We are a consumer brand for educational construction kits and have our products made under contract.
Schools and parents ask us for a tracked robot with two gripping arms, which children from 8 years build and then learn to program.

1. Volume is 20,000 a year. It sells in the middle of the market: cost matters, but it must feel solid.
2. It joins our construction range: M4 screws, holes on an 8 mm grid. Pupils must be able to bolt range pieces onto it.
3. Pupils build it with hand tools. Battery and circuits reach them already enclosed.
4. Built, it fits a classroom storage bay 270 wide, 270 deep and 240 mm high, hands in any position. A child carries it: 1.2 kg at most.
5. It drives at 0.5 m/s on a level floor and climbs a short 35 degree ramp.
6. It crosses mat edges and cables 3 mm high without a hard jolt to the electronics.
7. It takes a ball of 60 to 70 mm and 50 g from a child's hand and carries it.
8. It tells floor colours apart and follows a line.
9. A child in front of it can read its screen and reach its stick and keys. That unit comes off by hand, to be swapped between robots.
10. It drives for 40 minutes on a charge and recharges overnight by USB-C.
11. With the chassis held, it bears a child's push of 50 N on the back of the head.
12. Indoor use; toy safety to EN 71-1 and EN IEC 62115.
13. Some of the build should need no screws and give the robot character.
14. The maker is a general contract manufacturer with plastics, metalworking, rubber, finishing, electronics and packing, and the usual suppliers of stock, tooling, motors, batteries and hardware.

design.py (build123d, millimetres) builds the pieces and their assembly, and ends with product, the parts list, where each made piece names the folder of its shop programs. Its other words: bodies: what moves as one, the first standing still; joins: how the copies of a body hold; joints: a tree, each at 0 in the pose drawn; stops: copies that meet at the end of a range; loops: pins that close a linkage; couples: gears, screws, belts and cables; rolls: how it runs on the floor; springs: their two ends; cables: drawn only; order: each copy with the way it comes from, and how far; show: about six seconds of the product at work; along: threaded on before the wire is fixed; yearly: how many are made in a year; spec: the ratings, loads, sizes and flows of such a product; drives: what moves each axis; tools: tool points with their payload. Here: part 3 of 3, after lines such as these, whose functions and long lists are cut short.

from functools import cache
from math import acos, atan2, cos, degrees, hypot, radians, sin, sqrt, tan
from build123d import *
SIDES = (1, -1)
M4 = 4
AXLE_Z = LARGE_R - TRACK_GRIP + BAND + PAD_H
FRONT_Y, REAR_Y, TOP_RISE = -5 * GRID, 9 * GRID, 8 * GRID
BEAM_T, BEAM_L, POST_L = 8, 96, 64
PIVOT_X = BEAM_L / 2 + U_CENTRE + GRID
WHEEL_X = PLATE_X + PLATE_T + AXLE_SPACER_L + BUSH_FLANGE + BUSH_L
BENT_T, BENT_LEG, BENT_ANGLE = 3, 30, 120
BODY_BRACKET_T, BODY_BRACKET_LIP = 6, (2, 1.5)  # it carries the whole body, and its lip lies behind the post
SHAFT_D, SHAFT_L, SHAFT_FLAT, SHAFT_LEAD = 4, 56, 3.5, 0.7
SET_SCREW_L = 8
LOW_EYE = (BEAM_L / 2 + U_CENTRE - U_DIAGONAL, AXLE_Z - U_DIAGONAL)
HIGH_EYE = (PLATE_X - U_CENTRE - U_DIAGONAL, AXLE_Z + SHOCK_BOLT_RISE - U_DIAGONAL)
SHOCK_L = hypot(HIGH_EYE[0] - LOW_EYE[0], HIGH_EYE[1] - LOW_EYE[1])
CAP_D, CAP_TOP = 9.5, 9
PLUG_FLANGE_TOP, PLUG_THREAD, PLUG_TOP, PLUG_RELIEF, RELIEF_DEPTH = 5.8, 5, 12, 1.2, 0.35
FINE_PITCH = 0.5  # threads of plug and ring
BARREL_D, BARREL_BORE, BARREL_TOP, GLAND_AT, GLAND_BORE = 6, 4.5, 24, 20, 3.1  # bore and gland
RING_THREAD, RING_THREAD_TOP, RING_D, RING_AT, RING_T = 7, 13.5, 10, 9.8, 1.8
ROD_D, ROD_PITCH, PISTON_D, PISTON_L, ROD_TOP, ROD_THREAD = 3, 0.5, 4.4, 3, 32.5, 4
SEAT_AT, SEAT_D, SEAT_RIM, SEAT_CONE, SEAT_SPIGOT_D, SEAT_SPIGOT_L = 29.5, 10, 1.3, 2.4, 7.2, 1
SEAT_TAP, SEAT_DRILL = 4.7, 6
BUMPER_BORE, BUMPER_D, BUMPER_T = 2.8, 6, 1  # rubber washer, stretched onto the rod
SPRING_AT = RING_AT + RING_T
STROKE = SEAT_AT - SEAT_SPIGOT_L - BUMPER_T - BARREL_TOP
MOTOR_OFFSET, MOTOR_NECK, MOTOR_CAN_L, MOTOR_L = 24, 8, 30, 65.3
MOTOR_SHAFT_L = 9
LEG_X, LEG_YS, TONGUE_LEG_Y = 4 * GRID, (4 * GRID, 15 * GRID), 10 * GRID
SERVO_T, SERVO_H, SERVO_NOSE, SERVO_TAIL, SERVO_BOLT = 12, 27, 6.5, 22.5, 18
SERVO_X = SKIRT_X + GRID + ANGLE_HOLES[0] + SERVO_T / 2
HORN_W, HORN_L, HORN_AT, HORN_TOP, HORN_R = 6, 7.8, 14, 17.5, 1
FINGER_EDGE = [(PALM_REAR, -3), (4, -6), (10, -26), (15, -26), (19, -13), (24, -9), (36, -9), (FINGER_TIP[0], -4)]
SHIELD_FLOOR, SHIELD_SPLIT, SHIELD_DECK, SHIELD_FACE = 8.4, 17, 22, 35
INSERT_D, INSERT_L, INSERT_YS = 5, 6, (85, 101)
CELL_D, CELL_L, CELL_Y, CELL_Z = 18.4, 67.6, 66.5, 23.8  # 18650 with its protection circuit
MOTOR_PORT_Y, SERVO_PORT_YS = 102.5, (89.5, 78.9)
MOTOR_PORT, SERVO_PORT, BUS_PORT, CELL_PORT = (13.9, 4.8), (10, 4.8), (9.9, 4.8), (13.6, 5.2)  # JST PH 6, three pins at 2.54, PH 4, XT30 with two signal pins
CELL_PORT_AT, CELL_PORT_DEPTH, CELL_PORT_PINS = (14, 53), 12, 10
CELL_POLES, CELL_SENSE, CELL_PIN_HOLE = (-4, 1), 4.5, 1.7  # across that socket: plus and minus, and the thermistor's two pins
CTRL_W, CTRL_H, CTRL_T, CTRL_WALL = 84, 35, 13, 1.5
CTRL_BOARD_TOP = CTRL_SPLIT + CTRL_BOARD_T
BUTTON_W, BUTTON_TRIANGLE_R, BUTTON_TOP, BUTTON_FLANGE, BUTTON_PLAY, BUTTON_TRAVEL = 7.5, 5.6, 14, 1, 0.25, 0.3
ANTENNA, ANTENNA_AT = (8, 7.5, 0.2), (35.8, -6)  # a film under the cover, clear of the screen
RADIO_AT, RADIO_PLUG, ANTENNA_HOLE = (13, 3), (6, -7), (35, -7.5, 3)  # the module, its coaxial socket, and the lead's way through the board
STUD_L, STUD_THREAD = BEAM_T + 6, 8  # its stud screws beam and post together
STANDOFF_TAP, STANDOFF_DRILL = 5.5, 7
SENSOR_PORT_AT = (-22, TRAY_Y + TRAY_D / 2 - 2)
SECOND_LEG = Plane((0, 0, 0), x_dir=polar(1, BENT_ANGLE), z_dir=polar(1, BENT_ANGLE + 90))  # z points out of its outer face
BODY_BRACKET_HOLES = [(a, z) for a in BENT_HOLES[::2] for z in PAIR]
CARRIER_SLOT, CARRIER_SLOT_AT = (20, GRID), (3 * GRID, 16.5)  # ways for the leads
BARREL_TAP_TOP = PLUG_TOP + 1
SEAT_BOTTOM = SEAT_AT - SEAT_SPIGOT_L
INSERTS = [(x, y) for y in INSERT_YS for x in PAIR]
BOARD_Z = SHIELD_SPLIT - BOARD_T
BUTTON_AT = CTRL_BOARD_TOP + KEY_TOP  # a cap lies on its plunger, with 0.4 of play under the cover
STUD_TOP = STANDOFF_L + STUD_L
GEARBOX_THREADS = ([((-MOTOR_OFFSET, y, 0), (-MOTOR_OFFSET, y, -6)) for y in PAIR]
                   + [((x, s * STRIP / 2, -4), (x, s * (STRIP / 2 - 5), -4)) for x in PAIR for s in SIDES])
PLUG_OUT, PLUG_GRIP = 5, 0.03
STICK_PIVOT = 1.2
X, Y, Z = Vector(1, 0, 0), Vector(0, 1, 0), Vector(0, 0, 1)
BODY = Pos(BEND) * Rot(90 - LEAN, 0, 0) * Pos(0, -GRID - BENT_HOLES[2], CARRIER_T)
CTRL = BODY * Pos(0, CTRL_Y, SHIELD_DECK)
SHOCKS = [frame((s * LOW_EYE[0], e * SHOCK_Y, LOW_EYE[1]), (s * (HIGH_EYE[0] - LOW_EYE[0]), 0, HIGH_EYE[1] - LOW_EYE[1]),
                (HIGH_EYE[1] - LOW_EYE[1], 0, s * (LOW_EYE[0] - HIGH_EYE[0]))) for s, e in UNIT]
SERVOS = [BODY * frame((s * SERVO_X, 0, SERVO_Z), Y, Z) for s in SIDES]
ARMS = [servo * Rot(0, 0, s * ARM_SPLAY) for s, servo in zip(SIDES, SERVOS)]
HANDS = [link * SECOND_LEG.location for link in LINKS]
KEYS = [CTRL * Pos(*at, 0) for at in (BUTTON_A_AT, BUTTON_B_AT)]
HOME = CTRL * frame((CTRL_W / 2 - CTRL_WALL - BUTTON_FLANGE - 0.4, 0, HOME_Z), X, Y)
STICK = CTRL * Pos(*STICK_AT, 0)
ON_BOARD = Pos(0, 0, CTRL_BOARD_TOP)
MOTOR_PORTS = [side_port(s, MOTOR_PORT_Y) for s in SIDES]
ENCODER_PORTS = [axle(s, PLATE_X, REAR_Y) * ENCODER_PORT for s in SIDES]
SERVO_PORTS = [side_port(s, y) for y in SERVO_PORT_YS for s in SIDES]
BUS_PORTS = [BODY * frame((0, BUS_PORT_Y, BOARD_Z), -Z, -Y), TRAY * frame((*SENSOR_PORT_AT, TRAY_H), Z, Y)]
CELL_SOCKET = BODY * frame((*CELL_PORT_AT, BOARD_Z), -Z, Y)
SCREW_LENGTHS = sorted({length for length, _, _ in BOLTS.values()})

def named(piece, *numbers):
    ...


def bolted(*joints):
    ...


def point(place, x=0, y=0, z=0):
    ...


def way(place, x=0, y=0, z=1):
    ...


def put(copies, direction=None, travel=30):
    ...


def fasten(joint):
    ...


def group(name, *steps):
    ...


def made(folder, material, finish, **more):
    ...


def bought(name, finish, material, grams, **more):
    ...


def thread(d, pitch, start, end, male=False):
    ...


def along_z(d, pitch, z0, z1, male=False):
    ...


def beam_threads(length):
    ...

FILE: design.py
def camber():
    """How far a track unit leans in before its shocks are shut."""
    a, b = (hypot(x - PIVOT_X, z - AXLE_Z) for x, z in (HIGH_EYE, LOW_EYE))
    open_angle, shut_angle = (degrees(acos((a * a + b * b - c * c) / (2 * a * b))) for c in (SHOCK_L, SHOCK_L - STROKE))
    return round(open_angle - shut_angle, 1)


BLUE, RED, BLACK, WHITE = "#1e8fe1 anodised aluminium", "#d3303c anodised aluminium", "#2c2c2e plastic", "#f0f0ec plastic"
PROFILE, ALU_SHEET, ALU_BAR = "aluminium 6063-T6", "aluminium 5052-H32", "aluminium 6061-T6"
GEARMOTOR = "180 optical encoder motor: DC gear motor 7.4 V 3.7 W, 39.6:1, 360 counts a turn"
SERVO = "MS-1.5A micro servo 5 V 0.15 N m with horn, 300:1 gearbox and potentiometer"
KEY, SIDE_KEY, STICK_SWITCH = "tact switch 5.1 x 5.1 x 3.5, 1.6 N, 50 mA", "side-push tact switch 1.6 N, 50 mA", "five-way navigation switch 50 mA"

pieces = {
    "Cross beam": made("cross_beam", PROFILE, BLUE, threads=beam_threads(BEAM_L)),
    "Post": made("post", PROFILE, BLUE, threads=beam_threads(POST_L)),
    "U bracket": made("u_bracket", PROFILE, BLUE),
    "Angle bracket": made("angle_bracket", PROFILE, BLUE),
    "Bent bracket": made("bent_bracket", PROFILE, BLUE),
    "Body bracket": made("body_bracket", PROFILE, BLUE, threads=[thread(M4, 0.7, *[point(SECOND_LEG.location, a, z, -depth) for depth in (0, BODY_BRACKET_T)]) for a, z in BODY_BRACKET_HOLES]),
    "Track plate": made("track_plate", ALU_SHEET, BLUE),
    "Carrier plate": made("carrier_plate", ALU_SHEET, BLUE),
    "Drive wheel": made("drive_wheel", "acetal (POM)", BLACK),
    "Large idler": made("large_idler", "acetal (POM)", BLACK),
    "Small idler": made("small_idler", "acetal (POM)", BLACK),
    "Idler bush": made("idler_bush", "brass C360", "brass"),
    "Spacer": made("spacer", "PA6", WHITE),
    "Axle spacer": made("axle_spacer", ALU_BAR, "aluminium"),
    "Standoff": made("standoff", "free-cutting steel 11SMnPb30", "blackened steel",
                     threads=[along_z(M4, 0.7, 0, STANDOFF_TAP), along_z(M4, 0.7, STUD_TOP, STUD_TOP - STUD_THREAD, True)]),
    "Track": made("track", "rubber NR", "#333333 rubber"),
    "Shaft": made("shaft", "stainless steel 303", "stainless steel"),
    "Collar": made("collar", ALU_BAR, "aluminium"),
    "Shock eye": made("shock_eye", ALU_BAR, RED, threads=[along_z(PLUG_THREAD, FINE_PITCH, PLUG_TOP, PLUG_FLANGE_TOP + PLUG_RELIEF, True)]),
    "Shock body": made("shock_body", ALU_BAR, RED, threads=[along_z(PLUG_THREAD, FINE_PITCH, PLUG_FLANGE_TOP, BARREL_TAP_TOP),
                                                            along_z(RING_THREAD, FINE_PITCH, RING_THREAD_TOP, CAP_TOP + PLUG_RELIEF, True)]),
    "Preload ring": made("preload_ring", ALU_BAR, RED, threads=[along_z(RING_THREAD, FINE_PITCH, RING_AT, SPRING_AT)]),
    "Shock rod": made("shock_rod", "stainless steel 304", "stainless steel", threads=[along_z(ROD_D, ROD_PITCH, ROD_TOP, ROD_TOP - ROD_THREAD, True)]),
    "Spring seat": made("spring_seat", ALU_BAR, RED, threads=[along_z(ROD_D, ROD_PITCH, SEAT_BOTTOM, SEAT_BOTTOM + SEAT_TAP)]),

    "Shock spring": made("shock_spring", "stainless steel 304", "stainless steel"),
    **{name: made(name.lower().replace(" ", "_"), "ABS", BLACK) for name in (
        "Yoke", "Palm", "Finger", "Ear", "Pack shelf", "Pack floor", "Pack lid", "Pack back", "Pack side", "Pack fin", "Sensor tray", "Sensor lid")},
    **{name: made(name.lower().replace(" ", "_"), "PC", "clear") for name in ("Shield base", "Shield cover", "Controller base", "Controller cover")},
    **{name: made(name.lower().replace(" ", "_"), "ABS", "#c8c8c8 plastic") for name in ("Joystick cap", "Square button", "Triangle button", "Home button")},
    **{name: made(name.lower().replace(" ", "_"), "FR4", "black plastic") for name in ("Shield board", "Controller board", "Sensor board")},
    "Gearbox": bought(GEARMOTOR, "#4db8e6 plastic", "PA6-GF30", 32, threads=[thread(M4, 0.7, a, b) for a, b in GEARBOX_THREADS]),
    "Motor can": bought(GEARMOTOR, "zinc steel", "steel", 36),
    "Motor shaft": bought(GEARMOTOR, "steel", "steel", 3, threads=[along_z(2.5, 0.45, MOTOR_SHAFT_L, 1.5)]),
    "Servo case": bought(SERVO, "#1f2024 plastic", "ABS", 14),
    "Servo horn": bought(SERVO, BLACK, "PA6", 1, threads=[along_z(2.5, 0.45, HORN_TOP, 10)]),
    "Cell": bought("Li-ion pack 3.7 V 2500 mAh 20 A, one 18650 with protection circuit and thermistor 10k", "#c4c4c4 plastic", "steel", 47),
    "Screen": bought("1.44 inch TFT display module 128 x 128, 3.3 V", "#38383a plastic", "glass", 6),
    "Antenna": bought("self-adhesive film antenna 2.4 GHz, with coaxial lead 0.8 and MHF plug", "#c8c8c8 plastic", "PET", 0.03),
    "Speaker": bought("micro speaker 15 x 11, 32 ohm 0.5 W", "black plastic", "ABS", 1.5),
    "USB socket": bought("USB-C receptacle 5 V 3 A", "stainless steel", "stainless steel", 0.7),
    "Motor socket": bought("JST PH socket, 6 pins, side entry, 2 A", WHITE, "PA6", 0.5),
    "Motor plug": bought("JST PH plug, 6 pins, 2 A", WHITE, "PA6", 0.4),
    "Servo socket": bought("shrouded servo socket, 3 pins at 2.54, side entry, 3 A", WHITE, "PA6", 0.4),
    "Servo plug": bought("keyed servo plug, 3 pins at 2.54, 3 A", WHITE, "PA6", 0.3),
    "Bus socket": bought("JST PH socket, 4 pins, side entry, 2 A", WHITE, "PA6", 0.4),
    "Bus plug": bought("JST PH plug, 4 pins, 2 A", WHITE, "PA6", 0.3),
    "Cell socket": bought("XT30 (2+2) socket, side entry, 15 A with two signal pins", "black plastic", "PA6", 2),
    "Cell plug": bought("XT30 (2+2) plug, 15 A with two signal pins", "black plastic", "PA6", 1.5),
    "Dock header": bought("pin header 2 x 7 at 2.0, 2 A", "black plastic", "PA6", 0.8),
    "Dock socket": bought("socket strip 2 x 7 at 2.0, 2 A", "black plastic", "PA6", 0.6),
    "Power switch": bought("slide switch, side knob, 30 V 0.3 A", "black plastic", "PA6", 0.6),
    "Stick switch": bought(STICK_SWITCH, "steel", "PA6", 0.3),
    "Stick stem": bought(STICK_SWITCH, "black plastic", "PA6", 0.05),
    "Key switch": bought(KEY, "steel", "PA6", 0.15),
    "Key plunger": bought(KEY, "black plastic", "PA6", 0.02),
    "Home switch": bought(SIDE_KEY, "steel", "PA6", 0.15),
    "Home plunger": bought(SIDE_KEY, "black plastic", "PA6", 0.02),
    "Bumper": bought(f"rubber washer {BUMPER_BORE} x {BUMPER_D} x {BUMPER_T}, 70 Shore A", "black rubber", "rubber NBR", 0.03),
    "Hand band": bought("elastic band 1.2 x 110", "black rubber", "rubber", 0.2),
    "Side band": bought("elastic band 1.2 x 80", "black rubber", "rubber", 0.15),
    "Top band": bought("elastic band 1.2 x 95", "black rubber", "rubber", 0.15),
    **{f"Screw M4x{length}": {"bought": f"ISO7380 M4x{length}", "finish": "nickel"} for length in SCREW_LENGTHS},
    "Nut": {"bought": "ISO4032 M4", "finish": "nickel"},
    "Lock nut": {"bought": "ISO10511 M4", "finish": "nickel"},
    "Hub screw": {"bought": "ISO7045 M2.5x12", "finish": "blackened steel"},
    "Horn screw": {"bought": "ISO7045 M2.5x8", "finish": "blackened steel"},
    "Set screw": bought("countersunk cross-recess screw M3x8, DIN 965", "nickel", "steel", 0.5, threads=[along_z(3, 0.5, -1.65, -SET_SCREW_L, True)]),
    "Case screw": {"bought": "TAPPING 2.2x9.5"},
    "Insert": {"bought": f"INSERT M4x{INSERT_L}", "finish": "nickel"},
}

bodies, joints, joins, loops, couples, springs, stops, drives, tools = {"frame": ["Cross beam-1"]}, [], [], [], [], [], [], [], []
unit_steps, suspension_steps, motor_steps, arm_steps = [], [], [], []

for n, (s, side) in enumerate(zip(SIDES, ("left", "right")), 1):
    out, inward, unit = s * X, -s * X, f"{side} unit"
    motor = [f"Gearbox-{n}", f"Motor can-{n}", f"Motor shaft-{n}"]
    bushes, spacers = named("Idler bush", *range(4 * n - 3, 4 * n + 1)), named("Axle spacer", 2 * n - 1, 2 * n)
    eye_spacers, ends = named("Spacer", *range(4 * n - 3, 4 * n + 1)), list(range(6 * n - 5, 6 * n + 1))
    brackets, idlers = named("Angle bracket", 2 * n - 1, 2 * n), [f"Large idler-{n}", f"Small idler-{n}"]

    # Track unit: it rocks about a fore-and-aft shaft and carries motor, wheels and track
    bodies[unit] = [f"Track plate-{n}", *brackets, f"U bracket-{n + 2}", *motor[:2], *bushes, *spacers, f"Track-{n}", f"Motor plug-{n + 2}", f"Shaft-{3 * n}", *eye_spacers[2:],
                    *named("Collar", *ends[4:]), *named("Set screw", *ends[4:]),
                    *bolted(*[f"{side} {joint}" for joint in ("pivot brackets", "shock bracket", "motor", "front axle", "top axle")])]
    joints.append({"name": f"{side} suspension", "type": "hinge", "on": "frame", "moves": unit, "at": [s * PIVOT_X, 0, AXLE_Z], "axis": [0, -s, 0], "range": [0, camber()],
                   "holds_by": [f"Shock spring-{2 * n - 1}", f"Spring seat-{2 * n - 1}"]})
    wheels = {"drive": ([motor[2], f"Drive wheel-{n}", f"Hub screw-{n}"], REAR_Y, 0), "front idler": (idlers[:1], FRONT_Y, 0), "top idler": (idlers[1:], 0, TOP_RISE)}
    for wheel, (copies, y, rise) in wheels.items():
        bodies[f"{side} {wheel} wheel"] = copies
        joints.append({"name": f"{side} {wheel}", "type": "hinge", "on": unit, "moves": f"{side} {wheel} wheel", "at": [s * WHEEL_X, y, AXLE_Z + rise], "axis": [1, 0, 0]})
        if wheel != "drive":
            couples.append({"follows": f"{side} {wheel}", "drive": f"{side} drive", "between": [copies[0], f"Drive wheel-{n}"], "belt": f"Track-{n}"})
    # Rated is the motor's own. Its driver holds the current to 1.54 A, which gives 0.2 N m of the 0.49 at which the motor would stall
    drives.append({"joint": f"{side} drive", "by": [motor[0], motor[2]], "rated": 0.078, "peak": 0.2, "speed": 1200})
    unit_steps += [group(
        unit, put(f"Track plate-{n}"), put(brackets, inward), *fasten(f"{side} pivot brackets"), put(f"U bracket-{n + 2}", inward), *fasten(f"{side} shock bracket"),
        put(spacers, out), put(bushes[::2], out), put(idlers, out), put(bushes[1::2], out),
        *fasten(f"{side} front axle"), *fasten(f"{side} top axle")), put(f"@{unit}", out, 70)]
    motor_steps += [{"put": motor, "path": [[-s * 12, 0, 0], [0, 70, 0]]}, *fasten(f"{side} motor"), put(f"Drive wheel-{n}", out), put(f"Hub screw-{n}", out, 16)]

    # Shocks: each swings on the lower shaft, and its rod's eye closes the loop on the upper one
    suspension_steps += [put(named("Shaft", 3 * n - 2, 3 * n - 1, 3 * n), -Y, SHAFT_L), put(eye_spacers[::2], -Y, 16), put(eye_spacers[1::2], Y, 16)]
    for j, (e, end) in enumerate(((-1, "front"), (1, "rear"))):
        k, shock = 2 * n - 1 + j, f"{side} {end} shock"
        place, up, down = SHOCKS[k - 1], way(SHOCKS[k - 1]), way(SHOCKS[k - 1], z=-1)
        bodies[f"{shock} barrel"] = [f"Shock body-{k}", f"Shock eye-{k}", f"Preload ring-{k}", f"Shock spring-{k}"]
        bodies[f"{shock} rod"] = [f"Shock rod-{k}", f"Bumper-{k}", f"Spring seat-{k}"]
        joins.append([f"Bumper-{k}", f"Shock rod-{k}", "press"])
        joints += [{"name": f"{shock} swing", "type": "hinge", "on": "frame", "moves": f"{shock} barrel", "at": point(place), "axis": [0, -s, 0]},
                   {"name": shock, "type": "slide", "on": f"{shock} barrel", "moves": f"{shock} rod", "at": point(place, z=GLAND_AT), "axis": down, "range": [0, STROKE]}]
        loops.append({"between": [f"{shock} rod", unit], "at": point(place, z=SHOCK_L), "axis": [0, 1, 0]})
        springs.append({"copy": f"Shock spring-{k}", "from": [f"{shock} barrel", point(place, z=SPRING_AT)], "to": [f"{shock} rod", point(place, z=SEAT_AT)]})
        # A key in the open barrel holds the rod while the seat is screwed on; the eye closes the barrel last
        suspension_steps += [group(shock, put(f"Shock body-{k}"), put(f"Shock rod-{k}", down), put(f"Preload ring-{k}", up), put(f"Bumper-{k}", up),
                                   put(f"Shock spring-{k}", up), put(f"Spring seat-{k}", up), put(f"Shock eye-{k}", down)),
                             put(f"@{shock}", e * Y, 14), put(named("Collar", *ends[j::2]), e * Y, 15),
                             put(named("Set screw", *ends[j:4:2]), -Z, 9), put(f"Set screw-{ends[4 + j]}", Z, 9)]
    stops += [{"joint": f"{side} suspension", "at": 0, "between": [f"Shock rod-{2 * n - 1}", f"Shock body-{2 * n - 1}"]},
              {"joint": f"{side} suspension", "at": camber(), "between": [f"Bumper-{2 * n - 1}", f"Shock body-{2 * n - 1}"]}]

    # Arm: positive closes it. Both hands hold a ball of 70 to 60 between 14 and 24 degrees; empty, their fingertips meet at 34
    arm, hand, fingers = ARMS[n - 1], HANDS[n - 1], named("Finger", 2 * n - 1, 2 * n)
    bodies[f"{side} arm"] = [f"Yoke-{n}", f"Servo horn-{n}", f"Horn screw-{n}", f"Bent bracket-{n + 2}", f"Palm-{n}", *fingers, f"Hand band-{n}", *bolted(f"{side} link", f"{side} palm")]
    joints.append({"name": f"{side} shoulder", "type": "hinge", "on": "frame", "moves": f"{side} arm", "at": point(arm), "axis": way(arm, z=-s), "range": [-55, 45]})
    drives.append({"joint": f"{side} shoulder", "by": [f"Servo case-{n}", f"Servo horn-{n}"], "rated": 0.1, "peak": 0.15, "speed": 500})
    tools.append({"on": f"Palm-{n}", "at": point(hand, BENT_LEG, 0, FINGER_EDGE[-2][1]), "payload_kg": 0.05})
    joins += [[finger, f"Palm-{n}", "press"] for finger in fingers] + [[f"Hand band-{n}", f"Palm-{n}", "tie"]]
    arm_steps += [put(f"Angle bracket-{n + 4}", way(BODY, 0, -1, 0)), put(f"Bent bracket-{n}", way(BODY)), *fasten(f"{side} skirt"),
                  put([f"Servo case-{n}", f"Servo horn-{n}"], way(BODY)), *fasten(f"{side} servo"), put(f"Yoke-{n}", way(arm, 1, 0, 0)), put(f"Horn screw-{n}", way(arm), 10),
                  put(f"Bent bracket-{n + 2}", way(arm, 0, -s, 0)), *fasten(f"{side} link"),
                  put(f"Palm-{n}", way(hand)), *fasten(f"{side} palm"), put(fingers, way(hand, 1, 0, 0), 50), {"put": [f"Hand band-{n}"], "in_place": "wound"}]

    # The pack's sides are held the same way, and fins and back stand trapped between shelf and lid
    joins += [[f"Pack side-{n}", f"Pack {deck}-1", "press"] for deck in ("floor", "shelf", "lid")]
    joins += [[f"Pack fin-{n}", "Pack shelf-1", "press"], [f"Side band-{n}", "Pack shelf-1", "tie"], [f"Top band-{n}", "Pack lid-1", "tie"]]
    joins += [[f"{kind} plug-{n}", f"{kind} socket-{n}", "press"] for kind in ("Motor", "Servo", "Bus")] + [[f"Motor plug-{n + 2}", motor[1], "press"]]

# Controller: joystick and keys. Each cap's flange keeps it captive under the cover
bodies["stick"] = ["Joystick cap-1", "Stick stem-1"]
joints.append({"name": "joystick", "type": "ball", "on": "frame", "moves": "stick", "at": point(STICK * ON_BOARD, z=STICK_PIVOT), "axis": way(CTRL),
               "range": [-4, 4], "holds_by": ["Stick switch-1", "Stick stem-1"]})
for n, (key, cap) in enumerate((("A", "Square button-1"), ("B", "Triangle button-1")), 1):
    bodies[f"key {key}"] = [cap, f"Key plunger-{n}"]
    joints.append({"name": f"button {key}", "type": "slide", "on": "frame", "moves": f"key {key}", "at": point(KEYS[n - 1], z=BUTTON_AT), "axis": way(CTRL, z=-1),
                   "range": [0, BUTTON_TRAVEL], "holds_by": [f"Key switch-{n}", f"Key plunger-{n}"]})
bodies["home key"] = ["Home button-1", "Home plunger-1"]
joints.append({"name": "home button", "type": "slide", "on": "frame", "moves": "home key", "at": point(HOME), "axis": way(HOME, z=-1),
               "range": [0, BUTTON_TRAVEL], "holds_by": ["Home switch-1", "Home plunger-1"]})

SHIELD_TOP_PARTS = named("Motor socket", 1, 2) + named("Servo socket", 1, 2, 3, 4) + ["Dock header-1"]
SHIELD_UNDER_PARTS = ["Bus socket-1", "Cell socket-1", "Power switch-1"]
CTRL_UNDER_PARTS = ["Dock socket-1", "USB socket-1", "Speaker-1"]
joins += [[copy, "Shield board-1", "solder"] for copy in SHIELD_TOP_PARTS + SHIELD_UNDER_PARTS]
joins += [[copy, "Controller board-1", "solder"] for copy in CTRL_UNDER_PARTS + ["Stick switch-1", "Key switch-1", "Key switch-2", "Home switch-1"]]
joins += [[copy, "Shield cover-1" if k < len(INSERTS) else "Shield base-1", "press"] for k, copy in enumerate(named("Insert", *range(1, 7)))]
joins += [["Bus socket-2", "Sensor board-1", "solder"], ["Sensor lid-1", "Sensor tray-1", "glue"], ["Screen-1", "Controller board-1", "glue"], ["Antenna-1", "Controller cover-1", "glue"],
          ["Joystick cap-1", "Stick stem-1", "press"], ["Cell plug-1", "Cell socket-1", "press"], ["Controller base-1", "Shield cover-1", "snap"]]

FACE, BACK = way(BODY), way(BODY, z=-1)
order = [
    put("Cross beam-1"), put("U bracket-1", X), *fasten("left beam end"), put("U bracket-2", -X), *fasten("right beam end"), put("Post-1", Z),
    put(named("Standoff", 1, 2), -Z, STUD_L + 1),
    group("floor sensor", put("Sensor board-1"), put("Bus socket-2", Z), put("Sensor tray-1", -Z), put("Sensor lid-1", Z)),
    put("@floor sensor", -Z), *fasten("sensor"),
    put("Body bracket-1", Z), *fasten("post"), put("Pack shelf-1", Z), *fasten("shelf"),
    *unit_steps, *suspension_steps, *motor_steps,
    put("Carrier plate-1", FACE), *fasten("carrier"), *arm_steps,
    group("driver board", put("Shield board-1"), put(SHIELD_TOP_PARTS, FACE), put(SHIELD_UNDER_PARTS, BACK), put("Cell plug-1", way(CELL_SOCKET, 1, 0, 0), 8)),
    group("shield top", put("Shield cover-1"), put(named("Insert", 1, 2, 3, 4), FACE)),
    group("shield", put("Shield base-1"), put(named("Insert", 5, 6), BACK), put("@driver board", FACE), put("Cell-1", FACE), put("@shield top", FACE),
          put(named("Case screw", 5, 6, 7, 8), BACK, 22)),
    put("@shield", FACE, 80), *fasten("shield"), *fasten("tongue"), put(named("Ear", 1, 2), BACK, 10), *fasten("ears"),
    group("controller board", put("Controller board-1"), put(CTRL_UNDER_PARTS, BACK), put("Screen-1", FACE), put(["Home switch-1", "Home plunger-1"], FACE),
          put(["Stick switch-1", "Stick stem-1"], FACE),
          *[put([f"Key switch-{n}", f"Key plunger-{n}"], FACE) for n in (1, 2)], put("Joystick cap-1", FACE)),
    group("controller", put("Controller cover-1"), put("Antenna-1", BACK), put(["Square button-1", "Triangle button-1", "Home button-1"], BACK), put("@controller board", BACK),
          put("Controller base-1", BACK), put(named("Case screw", 1, 2, 3, 4), BACK, 12)),
    put("@controller", FACE),
    *[{"put": [plate], "path": [[0, 0, 4], [0, 70, 0]]} for plate in ("Pack fin-1", "Pack fin-2", "Pack back-1")],
    {"put": ["Pack lid-1"], "path": [[0, 0, 29], [0, 70, 0]]}, put("Pack side-1", X, 10),
    {"put": ["Pack floor-1"], "path": [[-8, 0, 0], [0, 70, 0]]}, put("Pack side-2", -X, 10),
    *[{"put": [band], "in_place": "wound"} for band in named("Side band", 1, 2) + named("Top band", 1, 2)],
    *[put([f"Motor plug-{n}", f"Servo plug-{n}"], s * X, 8) for n, s in enumerate(SIDES, 1)],
    *[put(f"Motor plug-{n + 2}", -s * X, 8) for n, s in enumerate(SIDES, 1)],
    *[put(f"Bus plug-{n}", way(place, 1, 0, 0), 8) for n, place in enumerate(BUS_PORTS, 1)],
    *[{"put": [track], "in_place": "wound"} for track in named("Track", 1, 2)],
]


def ribbon(cores, d, plug, *through, far_plug=None):
    """Cores side by side: they leave their plug in a row, which twists no more than the far plug asks."""
    row, before, stations = Vector(way(plug, 0, 1, 0)), Vector(through[0][2]), []
    for body, at, direction in through:
        ahead = Vector(direction)
        row, before = row - (before + ahead) * row.dot(ahead) / (1 + before.dot(ahead)), ahead
        stations.append((body, Vector(at), direction, row))
    if far_plug:
        far_row = Vector(way(far_plug, 0, 1, 0))
        twist = (degrees(atan2(row.cross(far_row).dot(before), row.dot(far_row))) + 90) % 180 - 90
        stations = [(body, at, direction, row.rotate(Axis((0, 0, 0), direction), twist * k / (len(stations) - 1))) for k, (body, at, direction, row) in enumerate(stations)]
    return [{"d": d, "finish": "black rubber",
             "through": [[body, point(Pos(at + row * (k - (cores - 1) / 2) * d)), direction] for body, at, direction, row in stations]} for k in range(cores)]


def via(place, at, direction, body="frame"):
    return body, point(place, *at), way(place, *Vector(direction).normalized())


def from_plug(place, height, sense=1, body="frame"):
    return via(place, (PLUG_OUT, 0, height / 2), (sense, 0, 0), body)


# Rails
#   VBAT 3.7 V, 14 A peak: the cell (20 A), through its protection circuit, two leads of 0.8 mm2, the XT30 plug and a 15 A fuse
#   VSW 3.7 V, 14 A peak: VBAT behind a transistor that the power switch works; it feeds the shield's converters, so the switch cuts the drives
#     the peak is VM and 5V together, both tracks blocked and both hands gripping: (22.8 + 17.5 W) / 0.9 / 3.2 V; driving on the level takes 3 A
#   VBUS 5 V, 1.5 A: the controller's USB-C socket; 0.5 A of it goes through the dock header to the charger, which the cell's thermistor and a timer stop
#   VM 7.4 V, 3.1 A: a step-up converter (TPS61089, 10 A switch limit) on the shield, for the two motor drivers; a suppressor (SMCJ8.0A) takes what the motors return as they brake
#   5V 3.5 A: a second such converter; self-resetting fuses guard the dock (1.1 A), each side's servo sockets (1.1 A), the bus and the encoders (0.35 A)
#   3V3 0.6 A: a regulator each on the controller and the floor sensor, for their logic; 2V8 0.3 A: the same on the shield
# Loads
#   left and right motor, 0.75 A rated, 1.54 A peak: a DRV8833 each (bridges in parallel, current limit, brake, short-circuit and heat cut-out), by the 6-core motor lead (2 A plugs)
#   left and right encoder: 5V and a quadrature counter of the shield each, by the same lead
#   left and right servo, 0.8 A stalled: 5V through a current sensor and one pulse output of the shield each, by the 3-core servo lead; two more servo sockets are spare
#   floor sensor, 0.2 A: 5V and the serial bus, by the 4-core bus lead
#   controller with screen, keys, speaker and motion sensor, 1.1 A: 5V and the serial link, by the dock header; its antenna by a coaxial lead
WORLD = Pos(0, 0, 0)
cables = []
for n, (s, side) in enumerate(zip(SIDES, ("left", "right"))):
    cables += [
        *ribbon(6, 0.9, MOTOR_PORTS[n], from_plug(MOTOR_PORTS[n], MOTOR_PORT[1]), via(BODY, (s * 55, MOTOR_PORT_Y, 11), (0, 0, -1)), via(BODY, (s * 46, MOTOR_PORT_Y - 2, 2), (-s, -0.3, -0.1)),
             via(BODY, (s * 24, 82, -4), (0, -1, -0.1)), via(WORLD, (s * 22, 15, 108), (0, 0, -1)), via(WORLD, (s * 26, 19, 72), (0, 0.3, -1)),
             via(WORLD, (s * 17, 36, 58), (-0.6 * s, 1, -0.6)), via(WORLD, (s * 6, REAR_Y - MOTOR_OFFSET, AXLE_Z + 8), (0, 0, -1)),
             from_plug(ENCODER_PORTS[n], MOTOR_PORT[1], -1, f"{side} unit"), far_plug=ENCODER_PORTS[n]),
        *ribbon(3, 1.1, SERVO_PORTS[n], from_plug(SERVO_PORTS[n], SERVO_PORT[1]), via(BODY, (s * 54, SERVO_PORT_YS[0], 12), (0, 0, -1)), via(BODY, (s * 46, SERVO_PORT_YS[0] - 2, 3), (-s, -0.4, -0.2)),
             via(BODY, (s * 34, 68, -4), (0, -1, 0)), via(BODY, (s * 42, 40, -5), (s, -0.8, 0)), via(BODY, (s * 55, 20, -4), (0, -1, 0)),
             via(BODY, (s * SERVO_X, 6, 1), (0, -1, 0.8)), via(SERVOS[n], (-SERVO_TAIL, 0, 0), (1, 0, 0)))]
cables += [
    *ribbon(4, 0.9, BUS_PORTS[0], from_plug(BUS_PORTS[0], BUS_PORT[1]), via(BODY, (-9, 9, 11), (-1, 0, 0)), via(BODY, (-CARRIER_SLOT_AT[0], CARRIER_SLOT_AT[1], -1), (0, 0, -1)),
         via(WORLD, (SENSOR_PORT_AT[0], 17, 66), (0, 0.2, -1)), via(WORLD, (SENSOR_PORT_AT[0], 30, 30), (0, 0, -1)), from_plug(BUS_PORTS[1], BUS_PORT[1], -1), far_plug=BUS_PORTS[1]),
    *[{"d": d, "finish": "black rubber", "through": [list(station) for station in (  # the cell's two poles, and its thermistor
        via(BODY, (CELL_PORT_AT[0] + aside, CELL_PORT_AT[1] + PLUG_OUT, BOARD_Z - CELL_PORT[1] / 2), (0, 1, 0)),
        via(BODY, (CELL_PORT_AT[0] - 12, CELL_Y + aside, 11.8), (-1, 0, 0)), via(BODY, (-10, CELL_Y + aside, CELL_Z - sqrt(CELL_D ** 2 / 4 - aside ** 2)), (-1, 0, 0.6)))]}
      for d, aside in [(1.8, x) for x in CELL_POLES] + [(0.9, CELL_SENSE + s * 0.45) for s in SIDES]],
    {"d": 0.8, "finish": "black rubber", "through": [list(station) for station in (
        via(CTRL, (RADIO_AT[0] + RADIO_PLUG[0], RADIO_AT[1] + RADIO_PLUG[1], 2.2), (1, -0.3, 0)), via(CTRL, (ANTENNA_HOLE[0] - 4, ANTENNA_HOLE[1], 2.2), (1, 0, 0)),
        via(CTRL, (*ANTENNA_HOLE[:2], CTRL_BOARD_TOP), (0, 0, 1)), via(CTRL, (*ANTENNA_HOLE[:2], CTRL_T - CTRL_WALL - ANTENNA[2]), (0, 0, 1)))]}]

product = {
    "name": "Tracked coding robot",
    "yearly": 20000,
    "pieces": pieces, "bodies": bodies, "joins": joins, "joints": joints, "stops": stops, "loops": loops, "couples": couples, "springs": springs,
    "drives": drives, "tools": tools,
    "rolls": {"along": [0, -1, 0], "wheels": [[f"{side} {joint}", f"{wheel}-{n}"] for n, side in ((1, "left"), (2, "right")) for joint, wheel in (("drive", "Drive wheel"), ("front idler", "Large idler"))], "driven_by": "left drive"},
    "cables": cables,
    "order": order,
    "show": [{"move": {"left shoulder": -45, "right shoulder": -45}, "seconds": 1},
             {"move": {"left drive": 360, "right drive": 360}, "seconds": 2},
             {"move": {"left shoulder": 20, "right shoulder": 20}, "seconds": 1},
             {"move": {"left suspension": 10, "right suspension": 10}, "seconds": 0.5},
             {"move": {"left suspension": 0, "right suspension": 0}, "seconds": 0.5},
             {"move": {"left drive": 0, "right drive": 0}, "seconds": 1.5}],
    # The load is a child's push on the back of the head while the chassis is held.
    "spec": {"grams": 1000, "volts": 3.7, "loads": [{"on": "Shield base-1", "newtons": 50, "way": FACE, "at": point(BODY, 0, LEG_YS[1], SHIELD_FLOOR)}]},
}
